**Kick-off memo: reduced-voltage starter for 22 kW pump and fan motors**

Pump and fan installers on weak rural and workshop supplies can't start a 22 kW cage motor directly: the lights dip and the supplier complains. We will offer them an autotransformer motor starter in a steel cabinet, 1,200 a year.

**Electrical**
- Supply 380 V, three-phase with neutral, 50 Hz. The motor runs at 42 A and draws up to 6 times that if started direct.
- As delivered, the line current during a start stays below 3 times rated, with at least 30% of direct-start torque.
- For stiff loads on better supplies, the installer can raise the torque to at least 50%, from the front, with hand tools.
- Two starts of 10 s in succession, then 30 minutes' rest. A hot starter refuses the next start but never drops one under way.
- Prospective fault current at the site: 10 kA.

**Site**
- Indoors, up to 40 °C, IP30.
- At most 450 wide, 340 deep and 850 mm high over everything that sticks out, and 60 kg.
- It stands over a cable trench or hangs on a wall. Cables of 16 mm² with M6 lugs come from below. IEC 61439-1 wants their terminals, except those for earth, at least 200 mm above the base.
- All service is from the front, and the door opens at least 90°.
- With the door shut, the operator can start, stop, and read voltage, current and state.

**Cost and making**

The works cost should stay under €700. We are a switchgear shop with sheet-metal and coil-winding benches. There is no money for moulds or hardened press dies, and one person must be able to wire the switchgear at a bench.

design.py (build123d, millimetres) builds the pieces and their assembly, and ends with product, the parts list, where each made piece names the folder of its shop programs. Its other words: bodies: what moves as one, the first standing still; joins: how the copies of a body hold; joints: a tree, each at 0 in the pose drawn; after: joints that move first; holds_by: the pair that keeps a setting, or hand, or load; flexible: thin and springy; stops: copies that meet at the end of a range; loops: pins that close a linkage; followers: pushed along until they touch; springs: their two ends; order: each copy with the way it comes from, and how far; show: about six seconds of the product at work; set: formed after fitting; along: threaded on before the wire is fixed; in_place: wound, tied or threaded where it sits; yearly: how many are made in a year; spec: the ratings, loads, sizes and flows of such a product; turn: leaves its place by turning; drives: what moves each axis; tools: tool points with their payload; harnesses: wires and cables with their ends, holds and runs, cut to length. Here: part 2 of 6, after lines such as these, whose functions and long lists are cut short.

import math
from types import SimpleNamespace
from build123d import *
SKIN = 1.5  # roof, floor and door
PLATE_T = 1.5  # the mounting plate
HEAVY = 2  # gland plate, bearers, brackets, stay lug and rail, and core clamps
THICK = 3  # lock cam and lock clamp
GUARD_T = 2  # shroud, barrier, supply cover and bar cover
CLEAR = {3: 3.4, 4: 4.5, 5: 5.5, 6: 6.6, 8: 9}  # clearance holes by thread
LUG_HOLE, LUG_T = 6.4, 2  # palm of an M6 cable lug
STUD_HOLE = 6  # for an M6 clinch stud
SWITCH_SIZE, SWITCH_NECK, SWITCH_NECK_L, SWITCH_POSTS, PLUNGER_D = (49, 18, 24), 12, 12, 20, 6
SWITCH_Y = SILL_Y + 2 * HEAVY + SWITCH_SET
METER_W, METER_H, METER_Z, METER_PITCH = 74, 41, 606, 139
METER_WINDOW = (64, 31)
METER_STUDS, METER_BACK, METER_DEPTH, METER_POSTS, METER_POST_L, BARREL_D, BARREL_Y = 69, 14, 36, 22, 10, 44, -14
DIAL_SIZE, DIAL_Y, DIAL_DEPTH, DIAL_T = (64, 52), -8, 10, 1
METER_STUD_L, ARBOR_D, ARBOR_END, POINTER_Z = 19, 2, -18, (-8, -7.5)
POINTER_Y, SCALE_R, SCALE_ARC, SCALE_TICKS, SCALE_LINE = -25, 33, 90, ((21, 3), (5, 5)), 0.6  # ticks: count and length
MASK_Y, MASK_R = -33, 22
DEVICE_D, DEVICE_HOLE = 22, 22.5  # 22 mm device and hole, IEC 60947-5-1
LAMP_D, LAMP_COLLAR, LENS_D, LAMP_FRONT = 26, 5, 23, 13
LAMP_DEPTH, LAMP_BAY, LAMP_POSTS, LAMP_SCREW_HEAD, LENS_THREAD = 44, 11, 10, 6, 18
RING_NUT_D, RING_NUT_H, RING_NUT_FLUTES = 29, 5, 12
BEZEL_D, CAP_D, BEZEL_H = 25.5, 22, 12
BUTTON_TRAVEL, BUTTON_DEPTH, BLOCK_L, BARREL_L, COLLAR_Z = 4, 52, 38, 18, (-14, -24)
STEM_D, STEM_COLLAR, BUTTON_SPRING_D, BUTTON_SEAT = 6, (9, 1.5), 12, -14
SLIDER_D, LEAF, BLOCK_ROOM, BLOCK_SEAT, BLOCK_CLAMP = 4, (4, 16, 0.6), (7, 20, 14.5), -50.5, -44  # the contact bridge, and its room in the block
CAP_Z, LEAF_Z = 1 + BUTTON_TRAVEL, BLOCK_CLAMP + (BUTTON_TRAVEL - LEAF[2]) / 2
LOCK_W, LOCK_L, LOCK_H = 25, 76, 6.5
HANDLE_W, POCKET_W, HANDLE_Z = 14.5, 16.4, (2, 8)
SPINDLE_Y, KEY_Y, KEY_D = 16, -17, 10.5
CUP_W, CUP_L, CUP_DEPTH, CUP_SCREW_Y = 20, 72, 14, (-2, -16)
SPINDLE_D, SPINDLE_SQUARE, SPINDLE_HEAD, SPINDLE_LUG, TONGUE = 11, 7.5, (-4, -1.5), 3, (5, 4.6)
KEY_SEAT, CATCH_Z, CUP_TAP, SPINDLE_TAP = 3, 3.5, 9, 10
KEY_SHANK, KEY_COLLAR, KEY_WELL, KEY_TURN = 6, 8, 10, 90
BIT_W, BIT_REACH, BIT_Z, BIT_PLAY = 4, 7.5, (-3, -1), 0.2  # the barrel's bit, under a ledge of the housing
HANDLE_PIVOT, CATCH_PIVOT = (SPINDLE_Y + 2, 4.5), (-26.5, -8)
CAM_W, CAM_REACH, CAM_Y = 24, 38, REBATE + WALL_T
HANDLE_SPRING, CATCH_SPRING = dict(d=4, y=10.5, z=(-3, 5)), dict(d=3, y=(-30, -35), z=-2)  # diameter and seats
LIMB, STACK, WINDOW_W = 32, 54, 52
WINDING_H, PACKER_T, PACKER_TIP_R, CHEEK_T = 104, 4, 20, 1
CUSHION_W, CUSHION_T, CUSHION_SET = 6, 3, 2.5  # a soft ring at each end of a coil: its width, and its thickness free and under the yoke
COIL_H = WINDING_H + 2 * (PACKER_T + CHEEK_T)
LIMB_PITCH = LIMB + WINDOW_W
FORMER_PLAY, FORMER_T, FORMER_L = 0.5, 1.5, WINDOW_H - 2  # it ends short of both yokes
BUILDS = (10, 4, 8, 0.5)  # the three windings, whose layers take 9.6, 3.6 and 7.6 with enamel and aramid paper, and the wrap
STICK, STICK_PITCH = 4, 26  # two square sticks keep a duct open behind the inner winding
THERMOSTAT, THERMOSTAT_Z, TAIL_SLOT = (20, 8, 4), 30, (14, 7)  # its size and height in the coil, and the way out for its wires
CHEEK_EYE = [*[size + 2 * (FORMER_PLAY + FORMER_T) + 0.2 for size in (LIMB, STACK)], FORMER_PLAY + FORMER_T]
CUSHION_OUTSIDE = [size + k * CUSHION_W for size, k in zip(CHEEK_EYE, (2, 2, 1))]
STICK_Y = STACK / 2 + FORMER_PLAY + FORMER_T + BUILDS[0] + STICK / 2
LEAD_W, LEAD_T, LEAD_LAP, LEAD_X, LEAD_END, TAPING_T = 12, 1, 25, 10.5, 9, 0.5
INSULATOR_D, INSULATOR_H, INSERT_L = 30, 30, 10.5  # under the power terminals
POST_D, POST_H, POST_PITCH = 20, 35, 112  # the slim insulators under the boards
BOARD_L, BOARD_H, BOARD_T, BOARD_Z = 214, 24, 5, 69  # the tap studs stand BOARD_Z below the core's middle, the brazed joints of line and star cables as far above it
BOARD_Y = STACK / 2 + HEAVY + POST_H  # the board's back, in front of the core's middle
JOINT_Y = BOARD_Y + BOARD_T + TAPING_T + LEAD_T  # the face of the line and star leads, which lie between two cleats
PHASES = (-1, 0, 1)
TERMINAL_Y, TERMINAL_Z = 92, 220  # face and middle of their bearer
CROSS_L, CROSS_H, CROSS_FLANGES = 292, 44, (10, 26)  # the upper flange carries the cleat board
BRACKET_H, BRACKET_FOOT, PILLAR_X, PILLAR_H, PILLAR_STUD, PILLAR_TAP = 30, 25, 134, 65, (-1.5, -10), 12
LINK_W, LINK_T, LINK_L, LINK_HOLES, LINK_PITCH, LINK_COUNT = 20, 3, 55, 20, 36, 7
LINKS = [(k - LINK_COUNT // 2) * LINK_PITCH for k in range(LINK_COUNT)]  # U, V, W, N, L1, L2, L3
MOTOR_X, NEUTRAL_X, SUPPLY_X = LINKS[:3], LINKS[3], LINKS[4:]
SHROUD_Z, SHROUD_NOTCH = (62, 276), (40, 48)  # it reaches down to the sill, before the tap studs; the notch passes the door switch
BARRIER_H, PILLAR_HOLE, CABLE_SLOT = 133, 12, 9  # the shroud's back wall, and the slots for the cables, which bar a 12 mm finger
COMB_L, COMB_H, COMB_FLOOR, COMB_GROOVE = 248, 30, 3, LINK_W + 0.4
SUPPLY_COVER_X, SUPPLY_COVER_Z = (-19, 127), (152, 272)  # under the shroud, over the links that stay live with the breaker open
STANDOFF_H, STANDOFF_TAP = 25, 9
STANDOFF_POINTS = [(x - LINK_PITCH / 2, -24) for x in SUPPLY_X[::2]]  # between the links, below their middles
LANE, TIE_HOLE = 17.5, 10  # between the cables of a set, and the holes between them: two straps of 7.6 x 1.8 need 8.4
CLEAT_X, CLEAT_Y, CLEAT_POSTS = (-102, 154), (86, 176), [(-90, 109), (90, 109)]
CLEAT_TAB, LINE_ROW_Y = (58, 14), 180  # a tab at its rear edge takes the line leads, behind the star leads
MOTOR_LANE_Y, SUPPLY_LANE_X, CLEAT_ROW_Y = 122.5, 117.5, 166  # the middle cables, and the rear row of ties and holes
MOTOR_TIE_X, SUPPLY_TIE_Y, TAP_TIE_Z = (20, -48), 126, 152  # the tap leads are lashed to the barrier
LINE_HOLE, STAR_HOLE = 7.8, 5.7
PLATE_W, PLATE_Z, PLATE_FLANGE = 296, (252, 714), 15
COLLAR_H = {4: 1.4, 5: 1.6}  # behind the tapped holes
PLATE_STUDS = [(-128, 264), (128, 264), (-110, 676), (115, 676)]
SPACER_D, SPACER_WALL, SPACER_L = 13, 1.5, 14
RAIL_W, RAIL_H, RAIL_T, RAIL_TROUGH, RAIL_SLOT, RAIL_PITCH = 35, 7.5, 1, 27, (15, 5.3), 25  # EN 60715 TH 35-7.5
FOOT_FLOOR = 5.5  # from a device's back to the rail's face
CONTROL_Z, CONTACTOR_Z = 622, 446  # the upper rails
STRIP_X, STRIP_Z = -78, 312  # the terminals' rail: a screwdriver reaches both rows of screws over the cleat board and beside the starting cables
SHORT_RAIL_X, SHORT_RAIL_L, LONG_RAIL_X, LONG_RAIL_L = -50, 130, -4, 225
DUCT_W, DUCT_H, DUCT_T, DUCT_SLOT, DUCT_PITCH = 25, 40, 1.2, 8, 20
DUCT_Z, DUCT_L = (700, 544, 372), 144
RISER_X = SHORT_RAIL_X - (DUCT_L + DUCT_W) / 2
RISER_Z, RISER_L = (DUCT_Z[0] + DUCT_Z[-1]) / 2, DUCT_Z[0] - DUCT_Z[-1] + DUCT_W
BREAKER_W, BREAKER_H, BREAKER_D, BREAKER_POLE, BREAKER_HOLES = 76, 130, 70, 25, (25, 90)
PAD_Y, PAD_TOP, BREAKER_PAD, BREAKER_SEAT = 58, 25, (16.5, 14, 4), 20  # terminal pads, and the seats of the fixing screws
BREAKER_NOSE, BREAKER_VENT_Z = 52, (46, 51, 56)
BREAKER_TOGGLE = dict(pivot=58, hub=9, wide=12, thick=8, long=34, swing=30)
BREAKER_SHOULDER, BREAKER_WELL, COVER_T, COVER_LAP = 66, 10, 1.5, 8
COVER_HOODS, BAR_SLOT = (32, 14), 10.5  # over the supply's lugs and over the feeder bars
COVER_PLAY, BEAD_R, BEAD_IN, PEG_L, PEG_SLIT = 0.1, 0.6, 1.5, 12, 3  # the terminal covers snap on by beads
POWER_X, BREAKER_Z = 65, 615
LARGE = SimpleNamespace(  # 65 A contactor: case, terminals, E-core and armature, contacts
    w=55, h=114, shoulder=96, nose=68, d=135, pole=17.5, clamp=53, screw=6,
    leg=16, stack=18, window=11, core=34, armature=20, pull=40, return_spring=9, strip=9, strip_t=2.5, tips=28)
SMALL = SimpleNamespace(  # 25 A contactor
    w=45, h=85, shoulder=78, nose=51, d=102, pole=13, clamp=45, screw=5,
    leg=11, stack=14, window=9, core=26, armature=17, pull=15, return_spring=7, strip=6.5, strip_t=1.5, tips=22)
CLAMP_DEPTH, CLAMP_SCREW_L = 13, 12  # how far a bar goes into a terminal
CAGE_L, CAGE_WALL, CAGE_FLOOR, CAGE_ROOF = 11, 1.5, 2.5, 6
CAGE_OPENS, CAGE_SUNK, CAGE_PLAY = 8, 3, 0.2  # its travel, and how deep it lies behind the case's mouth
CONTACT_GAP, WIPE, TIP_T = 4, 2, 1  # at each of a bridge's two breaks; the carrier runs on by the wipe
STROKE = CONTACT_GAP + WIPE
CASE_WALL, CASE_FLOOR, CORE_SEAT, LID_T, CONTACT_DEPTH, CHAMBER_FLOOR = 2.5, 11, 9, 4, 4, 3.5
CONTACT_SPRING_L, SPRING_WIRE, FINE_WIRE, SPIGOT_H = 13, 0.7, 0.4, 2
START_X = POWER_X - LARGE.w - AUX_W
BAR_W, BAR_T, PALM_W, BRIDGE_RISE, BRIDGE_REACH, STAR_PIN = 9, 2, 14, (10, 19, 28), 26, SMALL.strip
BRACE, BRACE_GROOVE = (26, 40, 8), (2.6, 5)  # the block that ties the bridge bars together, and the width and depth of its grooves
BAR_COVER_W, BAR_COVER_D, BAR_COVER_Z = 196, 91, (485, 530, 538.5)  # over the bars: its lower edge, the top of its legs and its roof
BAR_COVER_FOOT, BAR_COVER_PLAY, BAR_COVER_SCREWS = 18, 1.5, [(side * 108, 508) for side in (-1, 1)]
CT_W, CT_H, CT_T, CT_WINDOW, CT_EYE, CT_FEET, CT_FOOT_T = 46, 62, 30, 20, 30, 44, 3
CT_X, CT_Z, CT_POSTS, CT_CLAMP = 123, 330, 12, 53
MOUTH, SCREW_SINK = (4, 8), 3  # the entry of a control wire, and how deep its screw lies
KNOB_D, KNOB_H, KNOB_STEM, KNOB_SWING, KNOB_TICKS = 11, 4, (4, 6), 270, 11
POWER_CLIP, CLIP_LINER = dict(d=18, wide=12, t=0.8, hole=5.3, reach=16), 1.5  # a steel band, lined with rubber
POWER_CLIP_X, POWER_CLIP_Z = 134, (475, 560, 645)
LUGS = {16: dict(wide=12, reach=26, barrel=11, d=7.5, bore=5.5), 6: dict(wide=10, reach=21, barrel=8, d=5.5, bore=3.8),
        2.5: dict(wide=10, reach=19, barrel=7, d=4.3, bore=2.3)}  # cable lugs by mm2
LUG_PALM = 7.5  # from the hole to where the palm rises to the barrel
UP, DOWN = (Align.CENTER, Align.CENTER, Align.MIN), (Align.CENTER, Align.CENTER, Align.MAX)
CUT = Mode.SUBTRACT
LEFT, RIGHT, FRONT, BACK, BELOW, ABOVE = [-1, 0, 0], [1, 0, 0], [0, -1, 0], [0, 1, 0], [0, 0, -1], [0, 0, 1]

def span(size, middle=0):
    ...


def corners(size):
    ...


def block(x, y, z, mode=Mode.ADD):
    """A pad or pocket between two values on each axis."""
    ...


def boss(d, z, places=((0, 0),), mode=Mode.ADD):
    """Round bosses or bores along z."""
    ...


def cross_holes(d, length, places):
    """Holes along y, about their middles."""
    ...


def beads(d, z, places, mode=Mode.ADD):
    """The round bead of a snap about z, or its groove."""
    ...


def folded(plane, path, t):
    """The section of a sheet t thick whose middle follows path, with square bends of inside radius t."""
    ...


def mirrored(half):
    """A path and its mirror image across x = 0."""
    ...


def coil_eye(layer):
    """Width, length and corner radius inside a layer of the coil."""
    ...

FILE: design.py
def coil_ring(w, length, r, build, height):
    with BuildPart() as ring:
        with BuildSketch():
            RectangleRounded(w + 2 * build, length + 2 * build, r + build)
            RectangleRounded(w, length, r, mode=CUT)
        extrude(amount=height / 2, both=True)
    return ring.part


def make_coil_former():
    return coil_ring(LIMB + 2 * FORMER_PLAY, STACK + 2 * FORMER_PLAY, FORMER_PLAY, FORMER_T, FORMER_L)


def make_inner_winding():
    return coil_ring(*coil_eye(0), BUILDS[0], WINDING_H)


def make_duct_stick():
    with BuildPart() as stick:
        Box(STICK, STICK, WINDING_H)
    return stick.part


def make_middle_winding():
    return coil_ring(*coil_eye(1), BUILDS[1], WINDING_H)


def make_outer_winding():
    return coil_ring(*coil_eye(2), BUILDS[2], WINDING_H)


def make_coil_wrap():
    return coil_ring(*coil_eye(3), BUILDS[3], WINDING_H)


def make_centre_wrap():
    """At the rear it runs over the thermostat, and binds it onto the outer winding."""
    (w, length, r), (_, wide, high) = coil_eye(3), THERMOSTAT
    with BuildPart() as wrap:
        with BuildSketch(mode=Mode.PRIVATE) as eye:
            RectangleRounded(w, length, r)
            Polygon(*mirrored([(LIMB / 2, length / 2), (wide / 2, length / 2 + high)]), align=None)
        with BuildSketch():
            offset(eye.sketch, BUILDS[3])
            add(eye.sketch, mode=CUT)
        extrude(amount=WINDING_H / 2, both=True)
    return wrap.part


COIL_OUTSIDE = [size + k * BUILDS[3] for size, k in zip(coil_eye(3), (2, 2, 1))]  # width, length and corner radius


def make_coil_cheek():
    """It covers the end of the coil, and insulates the leads from the yoke."""
    with BuildPart() as cheek:
        with BuildSketch():
            RectangleRounded(*COIL_OUTSIDE)
            RectangleRounded(*CHEEK_EYE, mode=CUT)
            with Locations((0, STICK_Y)):
                SlotOverall(*TAIL_SLOT, mode=CUT)
        extrude(amount=CHEEK_T / 2, both=True)
    return cheek.part


def packer_outline():
    """Its corners, each with its radius."""
    (w, length, r), (eye_w, eye_l, eye_r) = COIL_OUTSIDE, CHEEK_EYE
    half = [(eye_w / 2, eye_l / 2, eye_r), (eye_w / 2, -length / 2, eye_r), (w / 2, -length / 2, PACKER_TIP_R), (w / 2, length / 2, r)]
    return [*half, *[(-x, y, radius) for x, y, radius in half[::-1]]]


def make_coil_packer():
    """It clamps the windings against the cheek, and is open at the front, where the leads come out."""
    with BuildPart() as packer:
        with BuildSketch() as outline:
            Polygon(*[(x, y) for x, y, _ in packer_outline()], align=None)
            for x, y, r in packer_outline():
                fillet(outline.vertices().sort_by_distance((x, y, 0))[0], r)
            with Locations((0, STICK_Y)):
                SlotOverall(*TAIL_SLOT, mode=CUT)
        extrude(amount=PACKER_T / 2, both=True)
    return packer.part


def make_coil_cushion():
    """The yoke presses it by a sixth, so the two of a coil take up the tolerances of its height."""
    with BuildPart() as cushion:
        with BuildSketch():
            RectangleRounded(*CUSHION_OUTSIDE)
            RectangleRounded(*CHEEK_EYE, mode=CUT)
        extrude(amount=CUSHION_T)
    return cushion.part


TAP_LAYERS = (1, 2)


def lead_path(layer):
    """From under a layer of the coil and out beneath the cheek: a tap to its stud behind the terminal board, an end to its lug between the cleats."""
    y = STACK / 2 + coil_eye(layer)[2] + (layer + 0.5) * LEAD_T
    z = COIL_H / 2 - CHEEK_T - 1.5 * LEAD_T
    face, end = (BOARD_Y, LEAD_END) if layer in TAP_LAYERS else (JOINT_Y, LUG_PALM)
    return [(-y, WINDING_H / 2 - LEAD_LAP), (-y, z), (LEAD_T / 2 - face, z), (LEAD_T / 2 - face, BOARD_Z + end)]


def coil_lead(layer):
    with BuildPart() as lead:
        extrude(folded(Plane.YZ, lead_path(layer), LEAD_T), LEAD_W / 2, both=True)
        if layer in TAP_LAYERS:
            cross_holes(LUG_HOLE, LEAD_T, [(0, LEAD_T / 2 - BOARD_Y, BOARD_Z)])
    return lead.part


def make_star_lead():
    return coil_lead(0)


def make_low_tap_lead():
    return coil_lead(1)


def make_high_tap_lead():
    return coil_lead(2)


def make_line_lead():
    return coil_lead(3)


def make_lead_tape(layer):
    """Glass tape, wound half-lapped on a lead from where it leaves the coil to the edge of its board or cleat."""
    _, (y, z), corner, _ = lead_path(layer)
    start, end = (y - 1.5 * LEAD_T, z), BOARD_Z - (BOARD_H / 2 if layer in TAP_LAYERS else LUG_PALM)
    with BuildPart() as tape:
        with BuildLine(Plane.YZ):
            FilletPolyline(start, corner, (corner[0], end), radius=1.5 * LEAD_T)
        with BuildSketch(Plane(origin=(0, *start), x_dir=RIGHT, z_dir=FRONT)):
            RectangleRounded(LEAD_W + 2 * TAPING_T, LEAD_T + 2 * TAPING_T, TAPING_T)
            Rectangle(LEAD_W, LEAD_T, mode=CUT)
        sweep()
    return tape.part


def make_joint_tape(reach, barrel, d, **_):
    """Glass tape over a lug and the lead that it is brazed on; the face between the two is z = 0."""
    flat, tube = (LEAD_W, LEAD_T + LUG_T, 0.1, (LUG_T - LEAD_T) / 2), (d, d, d / 2 - 0.3, d / 2)  # width, height, corner radius and middle
    with BuildPart() as tape:
        for t, mode in ((TAPING_T, Mode.ADD), (0, CUT)):
            for y, (w, h, r, z) in ((TAPING_T - t - LUG_PALM, flat), (LUG_PALM, flat), (reach - barrel, tube), (reach, tube)):
                with BuildSketch(Plane.XZ.offset(-y)), Locations((0, z)):
                    RectangleRounded(w + 2 * t, h + 2 * t, r + t)
            loft(ruled=True, mode=mode)
        block(span(LEAD_W), (-LUG_PALM, TAPING_T - LUG_PALM), (-LEAD_T, 0), CUT)
    return tape.part


def make_terminal_board():
    """It carries the six tap studs."""
    with BuildPart() as board:
        with BuildSketch():
            RectangleRounded(BOARD_L, BOARD_H, 3)
            with GridLocations(LIMB_PITCH, 0, 3, 1), GridLocations(2 * LEAD_X, 0, 2, 1):
                Circle(LUG_HOLE / 2, mode=CUT)
            with GridLocations(POST_PITCH, 0, 2, 1):
                Circle(CLEAR[6] / 2, mode=CUT)
        extrude(amount=BOARD_T)
    return board.part


def make_lead_cleat():
    """Two hold the ends of the line and star cables. These are crimped and brazed to the coils, so no joint behind the terminals is ever retightened."""
    with BuildPart() as cleat:
        with BuildSketch():
            RectangleRounded(BOARD_L, 2 * LUG_PALM, 3)
            with GridLocations(POST_PITCH, 0, 2, 1):
                Circle(CLEAR[6] / 2, mode=CUT)
        extrude(amount=BOARD_T)
    return cleat.part


# ---------------------------------------------------------------- Mounting plate, bars and power terminals

SHORT_RAILS = [(SHORT_RAIL_X, CONTROL_Z), (STRIP_X, STRIP_Z)]
RAIL_SCREWS = [(x + k * RAIL_PITCH, z) for x, z in SHORT_RAILS for k in (-2, 2)] + [(LONG_RAIL_X + k * RAIL_PITCH, CONTACTOR_Z) for k in (-4, 0, 4)]
DUCT_SCREWS = [(SHORT_RAIL_X + k * 2.5 * DUCT_PITCH, z) for z in DUCT_Z for k in (-1, 1)] + [(RISER_X, RISER_Z + k * 7 * DUCT_PITCH) for k in (-1, 1)]
BREAKER_SCREWS = [(POWER_X + x, BREAKER_Z + z) for x, z in corners(BREAKER_HOLES)]
CT_SCREWS = [(CT_X, z) for z in span(CT_FEET, CT_Z)]
CLIP_SCREWS = [(POWER_CLIP_X - POWER_CLIP["reach"], z) for z in POWER_CLIP_Z]
PLATE_TAPS = {4: RAIL_SCREWS + DUCT_SCREWS + CT_SCREWS + BAR_COVER_SCREWS, 5: BREAKER_SCREWS + CLIP_SCREWS}
PLATE_MIDDLE = sum(PLATE_Z) / 2


def make_mounting_plate():
    """The middle of its face is the origin; both long edges are folded back."""
    m = PLATE_T / 2
    with BuildPart() as plate:
        extrude(folded(Plane.XZ, mirrored([(PLATE_W / 2 - m, -PLATE_FLANGE), (PLATE_W / 2 - m, -m)]), PLATE_T), PLATE_Z[1] - PLATE_MIDDLE, both=True)
        for d, places in PLATE_TAPS.items():
            boss(d + PLATE_T, (-PLATE_T, -PLATE_T - COLLAR_H[d]), [(x, z - PLATE_MIDDLE) for x, z in places])
        for d, places in (*PLATE_TAPS.items(), (CLEAR[8], PLATE_STUDS)):
            boss(d, (0, -PLATE_FLANGE), [(x, z - PLATE_MIDDLE) for x, z in places], CUT)
        for x, z in PLATE_STUDS[:2]:
            block(span(CLEAR[8], x), (PLATE_Z[0] - PLATE_MIDDLE, z - PLATE_MIDDLE), (0, -PLATE_T), CUT)
    return plate.part


def make_plate_spacer():
    with BuildPart() as spacer:
        boss(SPACER_D, (0, SPACER_L))
        boss(SPACER_D - 2 * SPACER_WALL, (0, SPACER_L), mode=CUT)
    return spacer.part


FEEDER_DROP = BREAKER_Z - PAD_Y - (CONTACTOR_Z + LARGE.h / 2 - CLAMP_DEPTH)
FEEDER_STEP = RAIL_H - FOOT_FLOOR + LARGE.clamp - BAR_T / 2 - PAD_TOP
FEEDER_PATH = [(6.5, BAR_T / 2), (-16, BAR_T / 2), (-16, FEEDER_STEP), (-FEEDER_DROP, FEEDER_STEP)]
FEEDER_TAPER = (9, FEEDER_STEP - 8)


def feeder_bar(phase):
    """From a pad of the breaker, at the origin, to the upper clamp of the run contactor, whose poles stand closer."""
    x = phase * (LARGE.pole - BREAKER_POLE)
    (a, b), (c, d), (low, high), top = span(PALM_W), span(BAR_W, x), FEEDER_TAPER, FEEDER_STEP + BAR_T
    with BuildPart() as bar:
        extrude(folded(Plane.YZ, FEEDER_PATH, BAR_T), BREAKER_POLE, both=True)
        with BuildSketch(Plane.XZ):
            Polygon((b, 0), (b, low), (d, high), (d, top), (c, top), (c, high), (a, low), (a, 0), align=None)
        extrude(amount=FEEDER_DROP, both=True, mode=Mode.INTERSECT)
        boss(LUG_HOLE, (0, BAR_T), mode=CUT)
    return bar.part


def make_feeder_bar_l1():
    return feeder_bar(-1)


def make_feeder_bar_l2():
    return feeder_bar(0)


def make_feeder_bar_l3():
    return feeder_bar(1)


def comb_bar(pins, pitch, pin_w, rise):
    """Pins that stand in clamps, whose mouths are at y = 0, and are joined in front of them."""
    with BuildPart() as bar:
        extrude(folded(Plane.YZ, [(-CLAMP_DEPTH, 0), (rise, 0), (rise, BRIDGE_REACH)], BAR_T), ((pins - 1) * pitch + pin_w) / 2, both=True)
        for k in range(pins - 1):
            block(span(pitch - pin_w, (k + 1 - pins / 2) * pitch), (-CLAMP_DEPTH, rise + BAR_T), (-BAR_T, BRIDGE_REACH - BAR_W), CUT)
    return bar.part


def make_bridge_bar_l1():
    return comb_bar(2, POWER_X - START_X, BAR_W, BRIDGE_RISE[0])


def make_bridge_bar_l2():
    return comb_bar(2, POWER_X - START_X, BAR_W, BRIDGE_RISE[1])


def make_bridge_bar_l3():
    return comb_bar(2, POWER_X - START_X, BAR_W, BRIDGE_RISE[2])


BRACE_GROOVES = [rise - BRIDGE_RISE[1] for rise in BRIDGE_RISE]


def make_bridge_brace():
    """Bonded over the three spines where they run side by side, it takes the 320 N between them in a short circuit."""
    wide, deep = BRACE_GROOVE
    with BuildPart() as brace:
        with BuildSketch():
            RectangleRounded(*BRACE[:2], 2)
        extrude(amount=BRACE[2])
        for x in BRACE_GROOVES:
            block(span(wide, x), span(BRACE[1]), (BRACE[2] - deep, BRACE[2]), CUT)
    return brace.part


def make_star_bar():
    return comb_bar(3, SMALL.pole, STAR_PIN, BRIDGE_RISE[0])


def make_bar_cover():
    """A bridge over feeder, bridge and star bars, folded hot, whose roof closes on the duct and on the breaker's cover.
    The contactors' screws stay free. Its x and y are the cabinet's x and z, and the plate's face is z = 0."""
    m, bend, (low, high, roof), half = GUARD_T / 2, 2 * GUARD_T, BAR_COVER_Z, BAR_COVER_W / 2
    hat = mirrored([(half + BAR_COVER_FOOT, m), (half - m, m), (half - m, BAR_COVER_D - m)])
    with BuildPart() as cover:
        extrude(folded(Plane.XZ.offset(-low), hat, GUARD_T), high - low, dir=BACK)
        extrude(folded(Plane.YZ, [(high, BAR_COVER_D - m), (roof - m, BAR_COVER_D - m), (roof - m, DUCT_H + DUCT_T + BAR_COVER_PLAY)], GUARD_T), half - bend, both=True)
        block(span(BREAKER_W + 2 * BAR_COVER_PLAY, POWER_X), (roof - GUARD_T, roof), (0, BREAKER_SHOULDER + COVER_T + BAR_COVER_PLAY), CUT)
        for x in (START_X, POWER_X):
            block(span(LARGE.w + BAR_COVER_PLAY, x), (low, CONTACTOR_Z + LARGE.h / 2 + BAR_COVER_PLAY), (0, BAR_COVER_D), CUT)
        boss(CLEAR[4], (0, GUARD_T), BAR_COVER_SCREWS, CUT)
    return cover.part


def make_terminal_bearer():
    m = HEAVY / 2
    (low, high), (short, long) = span(CROSS_H - HEAVY), CROSS_FLANGES
    with BuildPart() as bearer:
        extrude(folded(Plane.YZ, [(high, -long), (high, -m), (low, -m), (low, -short)], HEAVY), CROSS_L / 2, both=True)
        boss(CLEAR[6], (0, -HEAVY), [(x, 0) for x in (-PILLAR_X, *LINKS, PILLAR_X)], CUT)
        cross_holes(CLEAR[6], HEAVY, [(x, high, TERMINAL_Y - y) for x, y in CLEAT_POSTS])
    return bearer.part


def make_terminal_barrier():
    """The shroud's back wall, between the insulators and the comb; the links' middles are y = 0."""
    with BuildPart() as barrier:
        with BuildSketch():
            with Locations((0, SHROUD_Z[1] - TERMINAL_Z - BARRIER_H / 2)):
                RectangleRounded(CROSS_L, BARRIER_H, 3)
            with GridLocations(LINK_PITCH, 0, LINK_COUNT, 1):
                Circle(CLEAR[6] / 2, mode=CUT)
            with GridLocations(2 * PILLAR_X, 0, 2, 1):
                Circle(PILLAR_HOLE / 2, mode=CUT)
            with Locations(*[(x, TAP_TIE_Z - TERMINAL_Z) for x in MOTOR_X]), GridLocations(LANE, 0, 2, 1):
                Circle(TIE_HOLE / 2, mode=CUT)
            with Locations(*STANDOFF_POINTS):
                Circle(CLEAR[4] / 2, mode=CUT)
        extrude(amount=GUARD_T)
    return barrier.part


def make_cleat_board():
    """Its x and y are the cabinet's."""
    with BuildPart() as board:
        with BuildSketch() as outline:
            with Locations((CLEAT_X[0], CLEAT_Y[0])):
                RectangleRounded(CLEAT_X[1] - CLEAT_X[0], CLEAT_Y[1] - CLEAT_Y[0], 5, align=Align.MIN)
            with Locations((START_X, CLEAT_Y[1])):
                RectangleRounded(CLEAT_TAB[0], 2 * CLEAT_TAB[1], 5)
            fillet([outline.vertices().sort_by_distance((x, CLEAT_Y[1], 0))[0] for x in span(CLEAT_TAB[0], START_X)], 5)
            with Locations((POWER_X, CLEAT_ROW_Y), (SUPPLY_LANE_X, CLEAT_ROW_Y), (SUPPLY_LANE_X, SUPPLY_TIE_Y)), GridLocations(LANE, 0, 4, 1):
                Circle(TIE_HOLE / 2, mode=CUT)
            with Locations(*[(x, MOTOR_LANE_Y) for x in MOTOR_TIE_X]), GridLocations(0, LANE, 1, 4):
                Circle(TIE_HOLE / 2, mode=CUT)
            for y, pitch, d in ((LINE_ROW_Y, LARGE.pole, LINE_HOLE), (CLEAT_ROW_Y, SMALL.pole, STAR_HOLE)):
                with Locations((START_X, y)), GridLocations(pitch, 0, 3, 1):
                    Circle(d / 2, mode=CUT)
            with Locations(*CLEAT_POSTS):
                Circle(CLEAR[6] / 2, mode=CUT)
        extrude(amount=BOARD_T)
    return board.part


def make_link_comb():
    """It lies behind the links; its grooves keep the links from turning under a spanner."""
    with BuildPart() as comb:
        with BuildSketch():
            RectangleRounded(COMB_L, COMB_H, 3)
            with GridLocations(LINK_PITCH, 0, LINK_COUNT, 1):
                Circle(CLEAR[6] / 2, mode=CUT)
        extrude(amount=BOARD_T)
        for x in LINKS:
            block(span(COMB_GROOVE, x), span(COMB_H), (COMB_FLOOR, BOARD_T), CUT)
    return comb.part


def make_terminal_link():
    """The starter's lugs go on the upper stud, the site's on the lower: on the motor's links back to back with the tap leads'."""
    with BuildPart() as link:
        with BuildSketch():
            RectangleRounded(LINK_W, LINK_L, 2)
            Circle(LUG_HOLE / 2, mode=CUT)
            with GridLocations(0, 2 * LINK_HOLES, 1, 2):
                Circle(STUD_HOLE / 2, mode=CUT)
        extrude(amount=LINK_T)
    return link.part


def guard(x, y, deep, slots, closed):
    """A pan, folded hot, whose face lies on z = 0 between two x and two y, and whose walls close on the barrier, deep behind it.
    The cables pass the top wall, and the bottom wall of a closed pan, in slots that are open to the rear."""
    m, bend, wall, cables = GUARD_T / 2, 2 * GUARD_T, deep - 0.5, COMB_FLOOR + LINK_T + LUGS[16]["d"] / 2 - deep
    with BuildPart() as pan:
        for plane, way, (low, high), along, both in ((Plane.XZ.offset(-y[0] - bend), BACK, x, y, True), (Plane.YZ.offset(x[0] + bend), RIGHT, y, x, closed)):
            start = [(low + m, -wall), (low + m, -m)] if both else [(low + bend, -m)]
            extrude(folded(plane, [*start, (high - m, -m), (high - m, -wall)], GUARD_T), along[1] - along[0] - 2 * bend, dir=way)
        with BuildSketch(Plane.XZ.offset(-y[1])):
            with Locations(*[(at, cables - wall / 2) for at in slots]):
                SlotCenterToCenter(wall, CABLE_SLOT, rotation=90)
        extrude(amount=y[1] - y[0], mode=CUT)
    return pan.part


def make_supply_cover():
    """It boxes in the neutral and the three incoming links, has its own screws and the warning label, and stays on when the shroud
    comes off for the taps or the motor's cables. The links' middles are y = 0."""
    deep = STANDOFF_H + GUARD_T
    pan = guard(SUPPLY_COVER_X, [z - TERMINAL_Z for z in SUPPLY_COVER_Z], deep, [NEUTRAL_X, *SUPPLY_X], closed=True)
    with BuildPart() as cover:
        add(pan)
        block(span(COMB_L), span(COMB_H + 1), (-deep, BOARD_T + 0.5 - deep), CUT)
        boss(CLEAR[4], (0, -GUARD_T), STANDOFF_POINTS, CUT)
    return cover.part


def make_terminal_shroud():
    """Its walls close on the barrier round the links, and its skirt guards the tap studs; the pillars stand on y = 0."""
    (low, high), (wide, tall) = (z - TERMINAL_Z for z in SHROUD_Z), SHROUD_NOTCH
    deep = PILLAR_H - INSULATOR_H
    pan = guard(span(CROSS_L), (low - 2 * GUARD_T, high), deep, LINKS, closed=False)
    with BuildPart() as shroud:
        add(pan)
        with BuildSketch():
            with Locations((CROSS_L / 2, low)):
                RectangleRounded(2 * wide, 2 * tall, 4)
            with GridLocations(2 * PILLAR_X, 0, 2, 1):
                Circle(CLEAR[6] / 2)
        extrude(amount=-deep, mode=CUT)
    return shroud.part


# ---------------------------------------------------------------- Bought door devices: the door's face is z = 0

def make_meter_bezel():
    with BuildPart() as bezel:
        with BuildSketch():
            RectangleRounded(METER_W, METER_H, 1)
            Rectangle(*METER_WINDOW, mode=CUT)
        extrude(amount=3)
        chamfer(bezel.edges().group_by(Axis.Z)[-1], 0.7)
        boss(3, (0, -METER_STUD_L), [(x, 0) for x in span(METER_STUDS)])
    return bezel.part


def make_meter_case():
    with BuildPart() as case:
        with BuildSketch(Plane.XY.offset(-SKIN)):
            with Locations((0, DIAL_Y)):
                RectangleRounded(METER_STUDS + 9, DIAL_SIZE[1] + 6, 2)
        extrude(amount=SKIN - METER_BACK)
        boss(BARREL_D, (-METER_BACK, -METER_DEPTH), [(0, BARREL_Y)])
        beads(BARREL_D + 2 * COVER_PLAY, COVER_LAP - METER_DEPTH - BEAD_IN, [(0, BARREL_Y)], CUT)
        block(span(DIAL_SIZE[0]), span(DIAL_SIZE[1], DIAL_Y), (0, -DIAL_DEPTH), CUT)
        with BuildSketch(Plane.XY.offset(-4)):  # the mask over the movement
            with Locations((0, MASK_Y)):
                Circle(MASK_R)
            with Locations((0, DIAL_Y)):
                Rectangle(*DIAL_SIZE, mode=Mode.INTERSECT)
        extrude(amount=-1)
        boss(ARBOR_D + 0.1, (-DIAL_DEPTH, ARBOR_END), [(0, POINTER_Y)], CUT)
        boss(CLEAR[3], (0, -METER_BACK), [(x, 0) for x in span(METER_STUDS)], CUT)
    return case.part


def make_meter_dial():
    with BuildPart() as dial:
        block(span(DIAL_SIZE[0]), span(DIAL_SIZE[1], DIAL_Y), (-DIAL_DEPTH, DIAL_T - DIAL_DEPTH))
        boss(4, (0, -DIAL_DEPTH), [(0, POINTER_Y)], CUT)
        with BuildSketch(Plane(origin=(0, POINTER_Y, DIAL_T - DIAL_DEPTH))):
            for count, length in SCALE_TICKS:
                with PolarLocations(SCALE_R - length / 2, count, 90 - SCALE_ARC / 2, SCALE_ARC, endpoint=True):
                    Rectangle(length, SCALE_LINE)
            with BuildLine(mode=Mode.PRIVATE):
                arc = CenterArc((0, 0), SCALE_R, 90 - SCALE_ARC / 2, SCALE_ARC)
            SlotArc(arc, SCALE_LINE)
        extrude(amount=-0.5, mode=CUT)
    return dial.part


def make_meter_glass():
    with BuildPart() as glass:
        block(span(DIAL_SIZE[0]), span(DIAL_SIZE[1], DIAL_Y), (-SKIN, -SKIN - 1.5))
    return glass.part


def make_meter_pointer():
    with BuildPart() as pointer:
        boss(ARBOR_D, (ARBOR_END, POINTER_Z[0]))
        boss(5, POINTER_Z)
        block(span(0.7), (0, SCALE_R - 1), POINTER_Z)
    return pointer.part


def make_meter_posts():
    with BuildPart() as posts:
        places = [(x, BARREL_Y) for x in span(METER_POSTS)]
        boss(9, (-METER_DEPTH, -METER_DEPTH - 2), places)
        boss(4, (-METER_DEPTH, -METER_DEPTH - METER_POST_L), places)
    return posts.part


def make_meter_cover():
    """A cap that snaps over the barrel; the wires leave below."""
    end = -METER_DEPTH - METER_POST_L - 2 * COVER_T
    with BuildPart() as cover:
        boss(BARREL_D + 2 * COVER_T, (COVER_LAP - METER_DEPTH, end))
        fillet(cover.edges().group_by(Axis.Z)[0], COVER_T)
        boss(BARREL_D + 2 * COVER_PLAY, (0, -METER_DEPTH), mode=CUT)
        beads(BARREL_D + 2 * COVER_PLAY, COVER_LAP - METER_DEPTH - BEAD_IN, [(0, 0)])
        boss(BARREL_D - COVER_T, (0, end + COVER_T), mode=CUT)
        block(span(METER_POSTS + 12), (0, -BARREL_D), (0, end + COVER_T), CUT)
    return cover.part


def make_lamp_body():
    with BuildPart() as body:
        boss(LAMP_D, (0, LAMP_COLLAR))
        chamfer(body.edges().group_by(Axis.Z)[-1], 0.6)
        boss(DEVICE_D, (0, -LAMP_DEPTH))  # it holds the LED and its dropper
        for x in span(LAMP_POSTS):  # each terminal lies in a closed bay, with a slot for wire and screwdriver only
            block(span(LAMP_SCREW_HEAD + 0.4, x), span(10.4), (LAMP_BAY - LAMP_DEPTH - 6, LAMP_BAY - LAMP_DEPTH), CUT)
            block(span(4.5, x), (-6.5, 2.5), (-LAMP_DEPTH, LAMP_BAY - LAMP_DEPTH), CUT)
        boss(3, (LAMP_BAY - LAMP_DEPTH, LAMP_BAY - LAMP_DEPTH + 6), [(x, 0) for x in span(LAMP_POSTS)], CUT)
        boss(LENS_THREAD, (0.5, LAMP_COLLAR), mode=CUT)
    return body.part


def make_lamp_lens():
    with BuildPart() as lens:
        boss(LENS_D, (LAMP_COLLAR, LAMP_FRONT))
        fillet(lens.edges().group_by(Axis.Z)[-1], 3.5)
        boss(LENS_THREAD, (1, LAMP_COLLAR))
    return lens.part


def make_lamp_terminals():
    floor = LAMP_BAY - LAMP_DEPTH
    with BuildPart() as screws:
        for x in span(LAMP_POSTS):
            block(span(LAMP_SCREW_HEAD, x), span(10), (floor, floor - 1))
            boss(LAMP_SCREW_HEAD, (floor, floor - 4), [(x, 0)])
            boss(3, (floor, floor + 4), [(x, 0)])
            block(span(LAMP_SCREW_HEAD, x), span(0.8), (floor - 3, floor - 4), CUT)
    return screws.part


def make_ring_nut():
    with BuildPart() as nut:
        with BuildSketch():
            Circle(RING_NUT_D / 2)
            with PolarLocations(RING_NUT_D / 2 + 0.5, RING_NUT_FLUTES):
                Circle(1.5, mode=CUT)
            Circle(DEVICE_D / 2, mode=CUT)
        extrude(amount=RING_NUT_H)
    return nut.part


def make_button_barrel():
    with BuildPart() as barrel:
        boss(BEZEL_D, (0, BEZEL_H))
        chamfer(barrel.edges().group_by(Axis.Z)[-1], 0.8)
        boss(DEVICE_D, (0, -BARREL_L))
        boss(CAP_D + 0.3, (CAP_Z - BUTTON_TRAVEL, BEZEL_H), mode=CUT)
        boss(BUTTON_SPRING_D + 1, (BUTTON_SEAT, BEZEL_H), mode=CUT)
        boss(STEM_D + 0.2, (-BARREL_L, BEZEL_H), mode=CUT)
    return barrel.part


def make_button_cap():
    """The spring returns it until the collar of its stem meets the barrel."""
    with BuildPart() as cap:
        boss(CAP_D, (CAP_Z, BEZEL_H))
        fillet(cap.edges().group_by(Axis.Z)[-1], 0.8)
        boss(STEM_D, (-BARREL_L, CAP_Z))
        boss(STEM_COLLAR[0], (-BARREL_L, -BARREL_L - STEM_COLLAR[1]))
    return cap.part


def block_clamps(mode=Mode.ADD):
    for side in (-1, 1):
        block(span(LEAF[0] + 2), (side * BLOCK_ROOM[1] / 2, side * (BLOCK_L / 2 - 4)), span(BUTTON_TRAVEL + LEAF[2] + 2, BLOCK_CLAMP), mode)


def make_contact_block():
    with BuildPart() as case:
        with BuildSketch(Plane.XY.offset(COLLAR_Z[0])):
            RectangleRounded(30, BLOCK_L + 2, 2)  # the collar that clips on the barrel
        extrude(amount=COLLAR_Z[1] - COLLAR_Z[0])
        block(span(10), span(BLOCK_L), (COLLAR_Z[1], -BUTTON_DEPTH))
        boss(DEVICE_D + 0.1, (COLLAR_Z[0], -BARREL_L), mode=CUT)
        boss(STEM_COLLAR[0] + 0.6, COLLAR_Z, mode=CUT)
        boss(SLIDER_D + 0.2, (COLLAR_Z[1], BLOCK_SEAT), mode=CUT)
        block(span(BLOCK_ROOM[0]), span(BLOCK_ROOM[1]), (BLOCK_SEAT, BLOCK_SEAT + BLOCK_ROOM[2]), CUT)
        block_clamps(CUT)
        boss(6.6, (-BUTTON_DEPTH, 1 - BUTTON_DEPTH), [(0, y) for y in span(BLOCK_L - 10)], CUT)
        cross_holes(3.5, 8, [(0, y, BLOCK_CLAMP) for y in span(BLOCK_L)])
    return case.part


def make_block_contacts():
    """Their tongues lie in front of the bridge, to break; turned over, behind it, to make."""
    top = LEAF_Z + LEAF[2]
    with BuildPart() as contacts:
        block_clamps()
        for side in (-1, 1):
            block(span(LEAF[0]), (side * (SLIDER_D / 2 + 3), side * BLOCK_ROOM[1] / 2), (top, top + 1))
    return contacts.part


def make_block_slider():
    with BuildPart() as slider:
        boss(SLIDER_D, (LEAF_Z + LEAF[2], -BARREL_L - STEM_COLLAR[1]))
    return slider.part


def make_block_bridge():
    with BuildPart() as bridge:
        block(span(LEAF[0]), span(LEAF[1]), (LEAF_Z, LEAF_Z + LEAF[2]))
    return bridge.part

def stadium(ends, width, z, mode=Mode.ADD):
    """A pad or pocket with round ends, between two centres on the y axis."""
    block(span(width), ends, z, mode)
    for y in ends:
        boss(width, z, [(0, y)], mode)


def cross_pin(d, length, at, mode=Mode.ADD):
    """A pin or bore along x, through y and z."""
    with Locations((0, *at)):
        Cylinder(d / 2, length, rotation=(0, 90, 0), mode=mode)


def make_lock_housing():
    with BuildPart() as housing:
        with BuildSketch():
            SlotOverall(LOCK_L, LOCK_W, rotation=90)
        extrude(amount=LOCK_H)
        fillet(housing.edges().group_by(Axis.Z)[-1], 4)
        with BuildSketch():
            SlotOverall(CUP_L, CUP_W, rotation=90)
        extrude(amount=-CUP_DEPTH)
        boss(17, (-CUP_DEPTH, 0.1 - CAM_Y), [(0, SPINDLE_Y)])
        stadium((SPINDLE_Y, -25.5), POCKET_W, (HANDLE_Z[0], LOCK_H), CUT)
        boss(POCKET_W, (SPINDLE_HEAD[0], LOCK_H), [(0, SPINDLE_Y)], CUT)
        boss(SPINDLE_D + 0.1, (0, -CAM_Y), [(0, SPINDLE_Y)], CUT)
        with BuildSketch(Plane(origin=(0, SPINDLE_Y, SPINDLE_HEAD[0]))):  # the quarter turn of the spindle's stop lug
            Circle(POCKET_W / 2)
            with Locations((-SPINDLE_LUG / 2, -SPINDLE_LUG / 2)):
                Rectangle(POCKET_W, POCKET_W, align=Align.MIN, mode=Mode.INTERSECT)
        extrude(amount=-2.2, mode=CUT)
        block(span(8.4), (CATCH_PIVOT[0] - 4.8, CATCH_PIVOT[0] + 2), (-11, LOCK_H), CUT)
        cross_pin(2.6, 13, CATCH_PIVOT, CUT)
        cross_holes(CATCH_SPRING["d"] + 0.4, CATCH_SPRING["y"][0] - CATCH_SPRING["y"][1], [(0, sum(CATCH_SPRING["y"]) / 2, CATCH_SPRING["z"])])
        boss(4, (-CUP_DEPTH, CUP_TAP - CUP_DEPTH), [(0, y) for y in CUP_SCREW_Y], CUT)
        floor, ledge = BIT_Z[0] - BIT_PLAY, BIT_Z[1] + BIT_PLAY
        boss(KEY_WELL, (floor, LOCK_H), [(0, KEY_Y)], CUT)
        with BuildSketch(Plane(origin=(0, KEY_Y, floor))):  # the quarter turn of the barrel's bit
            Circle(BIT_REACH + BIT_PLAY)
            with Locations((-BIT_W / 2, -BIT_W / 2)):
                Rectangle(POCKET_W, POCKET_W, align=Align.MIN, mode=Mode.INTERSECT)
        extrude(amount=ledge - floor, mode=CUT)
        block(span(BIT_W + 2 * BIT_PLAY), (KEY_Y, KEY_Y + BIT_REACH + BIT_PLAY), (ledge, LOCK_H), CUT)  # the gate that lets it out, unlocked
    return housing.part


def make_lock_spindle():
    y, z = HANDLE_PIVOT
    with BuildPart() as spindle:
        boss(POCKET_W - 0.6, SPINDLE_HEAD, [(0, SPINDLE_Y)])
        boss(SPINDLE_D, (SPINDLE_HEAD[0], -CAM_Y), [(0, SPINDLE_Y)])
        block(span(SPINDLE_SQUARE), span(SPINDLE_SQUARE, SPINDLE_Y), (-CAM_Y, 0.2 - CAM_Y - THICK))
        block(span(SPINDLE_LUG), (SPINDLE_Y, SPINDLE_Y + 7.6), (SPINDLE_HEAD[0], SPINDLE_HEAD[0] - 2))  # stop lug
        block(span(TONGUE[0]), span(TONGUE[1], y), (SPINDLE_HEAD[1], z))  # the tongue that carries the handle
        cross_pin(TONGUE[1], TONGUE[0], HANDLE_PIVOT)
        cross_pin(2, HANDLE_W - 2, HANDLE_PIVOT)
        boss(5, (-CAM_Y - THICK, SPINDLE_TAP - CAM_Y), [(0, SPINDLE_Y)], CUT)
        boss(HANDLE_SPRING["d"] + 0.4, HANDLE_SPRING["z"], [(0, HANDLE_SPRING["y"])], CUT)
    return spindle.part


def make_lock_handle():
    y, z = HANDLE_PIVOT
    tip = KEY_Y - HANDLE_W / 2
    with BuildPart() as handle:
        stadium((SPINDLE_Y, KEY_Y), HANDLE_W, HANDLE_Z)
        fillet(handle.edges().group_by(Axis.Z)[-1], 1.5)
        block(span(5.2), (y - 4, y + HANDLE_W), (0, z + 2.4), CUT)
        cross_pin(2.1, HANDLE_W, HANDLE_PIVOT, CUT)
        boss(HANDLE_SPRING["d"] + 1.2, HANDLE_SPRING["z"], [(0, HANDLE_SPRING["y"])], CUT)
        boss(KEY_D + 0.1, (KEY_SEAT, HANDLE_Z[1]), [(0, KEY_Y)], CUT)
        boss(KEY_SHANK + 0.1, HANDLE_Z, [(0, KEY_Y)], CUT)
        block(span(5.4), (tip, tip + 1.3), (CATCH_Z, CATCH_Z + 2), CUT)  # the notch for the catch
    return handle.part


def make_lock_barrel():
    with BuildPart() as barrel:
        boss(KEY_D, (KEY_SEAT, HANDLE_Z[1]), [(0, KEY_Y)])
        chamfer(barrel.edges().group_by(Axis.Z)[-1], 0.5)
        boss(KEY_SHANK, (BIT_Z[0], KEY_SEAT), [(0, KEY_Y)])
        boss(KEY_COLLAR, (HANDLE_Z[0] - 1, HANDLE_Z[0] - 0.1), [(0, KEY_Y)])
        with BuildSketch(Plane(origin=(0, KEY_Y, BIT_Z[0]))):
            Circle(BIT_REACH)
            Rectangle(KEY_D, BIT_W, align=(Align.MIN, Align.CENTER), mode=Mode.INTERSECT)
        extrude(amount=BIT_Z[1] - BIT_Z[0])
        block(span(1.4), span(6.5, KEY_Y), (4, HANDLE_Z[1]), CUT)
        block(span(1.4), span(KEY_SHANK - 2, KEY_Y), (BIT_Z[1], HANDLE_Z[1]), CUT)
    return barrel.part


def make_lock_catch():
    """A rocker under the handle's tip: pressed in, it draws its nose out of the handle."""
    y, z = CATCH_PIVOT
    with BuildPart() as catch:
        stadium((KEY_Y - 5, -24.5), HANDLE_W, (CATCH_Z, LOCK_H))
        block(span(LOCK_W), (KEY_Y - 5, 0), (0, LOCK_H), CUT)
        boss(HANDLE_W + 0.8, (0, LOCK_H), [(0, KEY_Y)], CUT)
        block(span(8), (y - 3.5, y + 1.5), (z - 2, CATCH_Z))
        block(span(5), (y, KEY_Y - HANDLE_W / 2 + 1.1), (CATCH_Z, CATCH_Z + 1.3))
        cross_pin(2.5, 12.6, CATCH_PIVOT)
    return catch.part


def make_door_switch():
    """Its shoulder is z = 0; the wires leave at its -x end."""
    length, wide, deep = SWITCH_SIZE
    with BuildPart() as case:
        Box(length, wide, deep, align=DOWN)
        fillet(case.edges().filter_by(Axis.Z), 2)
        boss(SWITCH_NECK, (0, SWITCH_NECK_L))
        chamfer(case.edges().group_by(Axis.Z)[-1], 0.6)
        boss(PLUNGER_D + 0.1, (-8, SWITCH_NECK_L), mode=CUT)
        boss(6, (-deep, 3 - deep), [(x, 0) for x in span(SWITCH_POSTS)], CUT)
        with Locations(*[(-length / 2, y, 5 - deep) for y in span(wide / 2)]):
            Cylinder(2, 10, rotation=(0, 90, 0), mode=CUT)
    return case.part


def make_switch_plunger():
    with BuildPart() as plunger:
        boss(PLUNGER_D, (-7, SWITCH_Y - SKIN))
        fillet(plunger.edges().group_by(Axis.Z)[-1], 2.5)
    return plunger.part


# ---------------------------------------------------------------- Bought switchgear: the back is z = 0

def rail_foot():
    """The DIN foot: a recess of 35.2 with hooks behind the lips of an EN 60715 rail."""
    block(span(PLATE_W), span(RAIL_W - 3), (0, FOOT_FLOOR), CUT)  # one of the two hooks is a sprung catch
    block(span(PLATE_W), span(RAIL_W + 0.2), (FOOT_FLOOR - RAIL_T - 0.2, FOOT_FLOOR), CUT)


def screw_wells(d, z, places):
    """Slotted terminal screws, sunk in a face at z."""
    boss(d, (z - SCREW_SINK, z), places, CUT)
    with Locations(*[(x, y, z - SCREW_SINK) for x, y in places]):
        Box(0.8 * d, 0.8, 2, mode=CUT)


def toggle_gate(pivot, hub, wide, thick, long, swing):
    """The room that a toggle sweeps between its two stops."""
    with BuildPart(mode=Mode.PRIVATE) as gate:
        edge = [Vector(thick / 2, r).rotate(Axis.Z, -swing / 2) for r in (0, long)]
        with BuildSketch(Plane.YZ.shift_origin((0, 0, pivot))):
            Circle(hub + 0.1)
            Polygon(*mirrored([(p.X, p.Y) for p in edge]), align=None)
        extrude(amount=wide / 2 + 0.2, both=True)
    return gate.part


def toggle(pivot, hub, wide, thick, long, swing):
    with BuildPart() as lever:
        block(span(wide), span(thick), (0, long))
        fillet(lever.edges().group_by(Axis.Z)[-1], 1)
        cross_pin(2 * hub, wide, (0, 0))
    return lever.part


def knob_seat(x, y, z):
    """The bore of a setting knob, with its scale."""
    boss(KNOB_STEM[0] + 0.1, (z - KNOB_STEM[1], z), [(x, y)], CUT)
    with Locations((x, y, z)), PolarLocations(KNOB_D / 2 + 2.5, KNOB_TICKS, 90 - KNOB_SWING / 2, KNOB_SWING, endpoint=True):
        Box(2.5, 0.5, 0.6, mode=CUT)


def make_setting_knob():
    with BuildPart() as knob:
        boss(KNOB_D, (0, KNOB_H))
        chamfer(knob.edges().group_by(Axis.Z)[-1], 0.6)
        boss(KNOB_STEM[0], (-KNOB_STEM[1], 0))
        block(span(1), (-2, KNOB_D), (KNOB_H - 1.5, KNOB_H), CUT)
    return knob.part


BREAKER_PADS = [(k * BREAKER_POLE, side * PAD_Y) for side in (-1, 1) for k in PHASES]


def make_breaker_case():
    wide, long, t = BREAKER_PAD
    with BuildPart() as case:
        Box(BREAKER_W, BREAKER_H, BREAKER_SHOULDER, align=UP)
        Box(BREAKER_W, BREAKER_NOSE, BREAKER_D, align=UP)
        for x, y in BREAKER_PADS:
            block(span(wide + 1, x), span(long + 1, y), (PAD_TOP - t, BREAKER_D), CUT)
        boss(7, (7, PAD_TOP), BREAKER_PADS, CUT)
        boss(5.4, (0, BREAKER_SEAT), corners(BREAKER_HOLES), CUT)
        boss(BREAKER_WELL, (BREAKER_SEAT, BREAKER_D), corners(BREAKER_HOLES), CUT)
        beads(BREAKER_WELL - 2 * COVER_PLAY, BREAKER_SHOULDER - PEG_L + BEAD_IN, corners(BREAKER_HOLES), CUT)
        with Locations(*[(k * BREAKER_POLE, PAD_Y - (long + 1) / 2, z) for k in PHASES for z in BREAKER_VENT_Z]):
            Box(12, 4, 2, mode=CUT)  # vents of the arc chutes
        add(toggle_gate(**BREAKER_TOGGLE), mode=CUT)
    return case.part


def make_breaker_pads():
    with BuildPart() as pads:
        with BuildSketch(Plane.XY.offset(PAD_TOP)):
            with Locations(*BREAKER_PADS):
                Rectangle(*BREAKER_PAD[:2])
                Circle(3, mode=CUT)
        extrude(amount=-BREAKER_PAD[2])
    return pads.part


def terminal_cover(hood, pitch, slot, top):
    """Its slit pegs snap into the wells of the fixing screws. The hood reaches back to the plate; the conductors pass its end in slots, up to top."""
    end, front, peg, tip = BREAKER_H / 2, BREAKER_SHOULDER + COVER_T, BREAKER_WELL - 2 * COVER_PLAY, BREAKER_SHOULDER - PEG_L
    wells = [(x, BREAKER_HOLES[1] / 2) for x in span(BREAKER_HOLES[0])]
    with BuildPart() as cover:
        block(span(BREAKER_W), (end + COVER_PLAY, end + hood), (COVER_T, front))
        block(span(BREAKER_W - 2 * COVER_T), (end, end + hood - COVER_T), (0, front), CUT)
        with Locations(*[(k * pitch, end + hood, 0) for k in PHASES]):
            Box(slot, 2 * COVER_T, top, align=UP, mode=CUT)
        block(span(BREAKER_W), (BREAKER_HOLES[1] / 2 - 8, end + hood), (BREAKER_SHOULDER, front))
        boss(peg, (tip, BREAKER_SHOULDER), wells)
        beads(peg, tip + BEAD_IN, wells)
        boss(BREAKER_WELL - 2 * COVER_T, (tip, BREAKER_SHOULDER), wells, CUT)
        with Locations(*[(x, y, tip) for x, y in wells]), PolarLocations(0, 2, angular_range=180):
            Box(2 * peg, PEG_SLIT, PEG_L, align=UP, mode=CUT)
    return cover.part


def make_long_terminal_cover():
    """Two walls part the supply's lugs, and slits vent the arc chutes."""
    hood, end = COVER_HOODS[0], BREAKER_H / 2
    shell = terminal_cover(hood, BREAKER_POLE, CABLE_SLOT, PAD_TOP + CABLE_SLOT)
    with BuildPart() as cover:
        add(shell)
        for x in span(BREAKER_POLE):
            block(span(COVER_T, x), (end + COVER_PLAY, end + hood), (COVER_T, BREAKER_SHOULDER))
        with Locations(*[(k * BREAKER_POLE, end + hood, z) for k in PHASES for z in BREAKER_VENT_Z]):
            Box(18, 2 * COVER_T, 2, mode=CUT)
    return cover.part


def make_short_terminal_cover():
    return terminal_cover(COVER_HOODS[1], LARGE.pole, BAR_SLOT, PAD_TOP + FEEDER_STEP + BAR_T)


def make_breaker_toggle():
    return toggle(**BREAKER_TOGGLE)


# A power terminal is a steel cage that floats in its pocket round a fixed copper tongue, whose back lies at c.clamp. The screw in the cage's roof
# presses a bar onto the tongue's front, and so draws the cage's floor, with a ferrule or a second bar, against the tongue's back: one force clamps both.

def poles(h, pole, sides=(-1, 1)):
    """The middles of a device's power terminals."""
    return [(k * pole, side * (h / 2 - CAGE_SUNK - CAGE_L / 2)) for side in sides for k in PHASES]


def front_bar(c):
    """The middle of a bar that lies on the tongue's front."""
    return c.clamp + c.strip_t + BAR_T / 2


def tongues(c, places, mode=Mode.ADD):
    for x, y in places:
        out = math.copysign(1, y)
        block(span(c.strip, x), (y + out * CAGE_L / 2, y - out * (CAGE_L / 2 + CAGE_PLAY + c.strip_t)), (c.clamp, c.clamp + c.strip_t), mode)


def clamp_pockets(c, places, shoulder):
    """The room for each cage's travel, its mouth, too narrow for a finger, and the well of its screw."""
    window = (c.clamp - CAGE_OPENS, c.clamp + c.strip_t + CAGE_OPENS)
    for x, y in places:
        block(span(c.strip + 2 * CAGE_WALL + 4 * CAGE_PLAY, x), span(CAGE_L + 2 * CAGE_PLAY, y), (window[0] - CAGE_FLOOR, window[1] + CAGE_ROOF + CAGE_PLAY), CUT)
        block(span(c.strip + 4 * CAGE_PLAY, x), (y, y + math.copysign(CAGE_L, y)), (window[0], front_bar(c) + BAR_T), CUT)
    boss(c.screw + 1, (c.clamp, shoulder), places, CUT)
    tongues(c, places, CUT)


def make_cage(c):
    """The inside of its floor is z = 0."""
    inside, window = c.strip + 2 * CAGE_PLAY, c.strip_t + CAGE_OPENS
    with BuildPart() as cage:
        block(span(inside + 2 * CAGE_WALL), span(CAGE_L), (-CAGE_FLOOR, window + CAGE_ROOF))
        fillet(cage.edges().filter_by(Axis.Y), CAGE_WALL)
        block(span(inside), span(CAGE_L), (0, window), CUT)
        boss(c.screw, (window, window + CAGE_ROOF), mode=CUT)
    return cage.part


# A contactor, drawn open. The coil draws the armature onto the core, and the carrier with it: the three bridges meet the fixed
# contacts, and their springs give way by the wipe. Two springs lift the carrier back against the cover.
# The carrier also works the auxiliary contacts, whose block is closed, and the outer poles carry shading rings

def levels(c):
    """Heights above the contactor's back."""
    poles_z, strips = CORE_SEAT + c.core, c.shoulder - CONTACT_DEPTH
    bridge = strips + 2 * TIP_T + CONTACT_GAP
    return SimpleNamespace(bobbin=(CORE_SEAT + c.leg / 2, poles_z + STROKE + 2), armature=poles_z + STROKE + c.armature,
                           strips=strips, bridge=bridge, window=bridge + c.strip_t + CONTACT_SPRING_L, lid=c.d - LID_T)


def return_seats(c):
    return [(x, 0) for x in span(c.stack + c.return_spring + 4)]


def bridge_seats(c):
    return [(k * c.pole, 0) for k in PHASES]


def spigots(spring_d, z, places):
    boss(spring_d - 2 * SPRING_WIRE - 0.4, z, places)
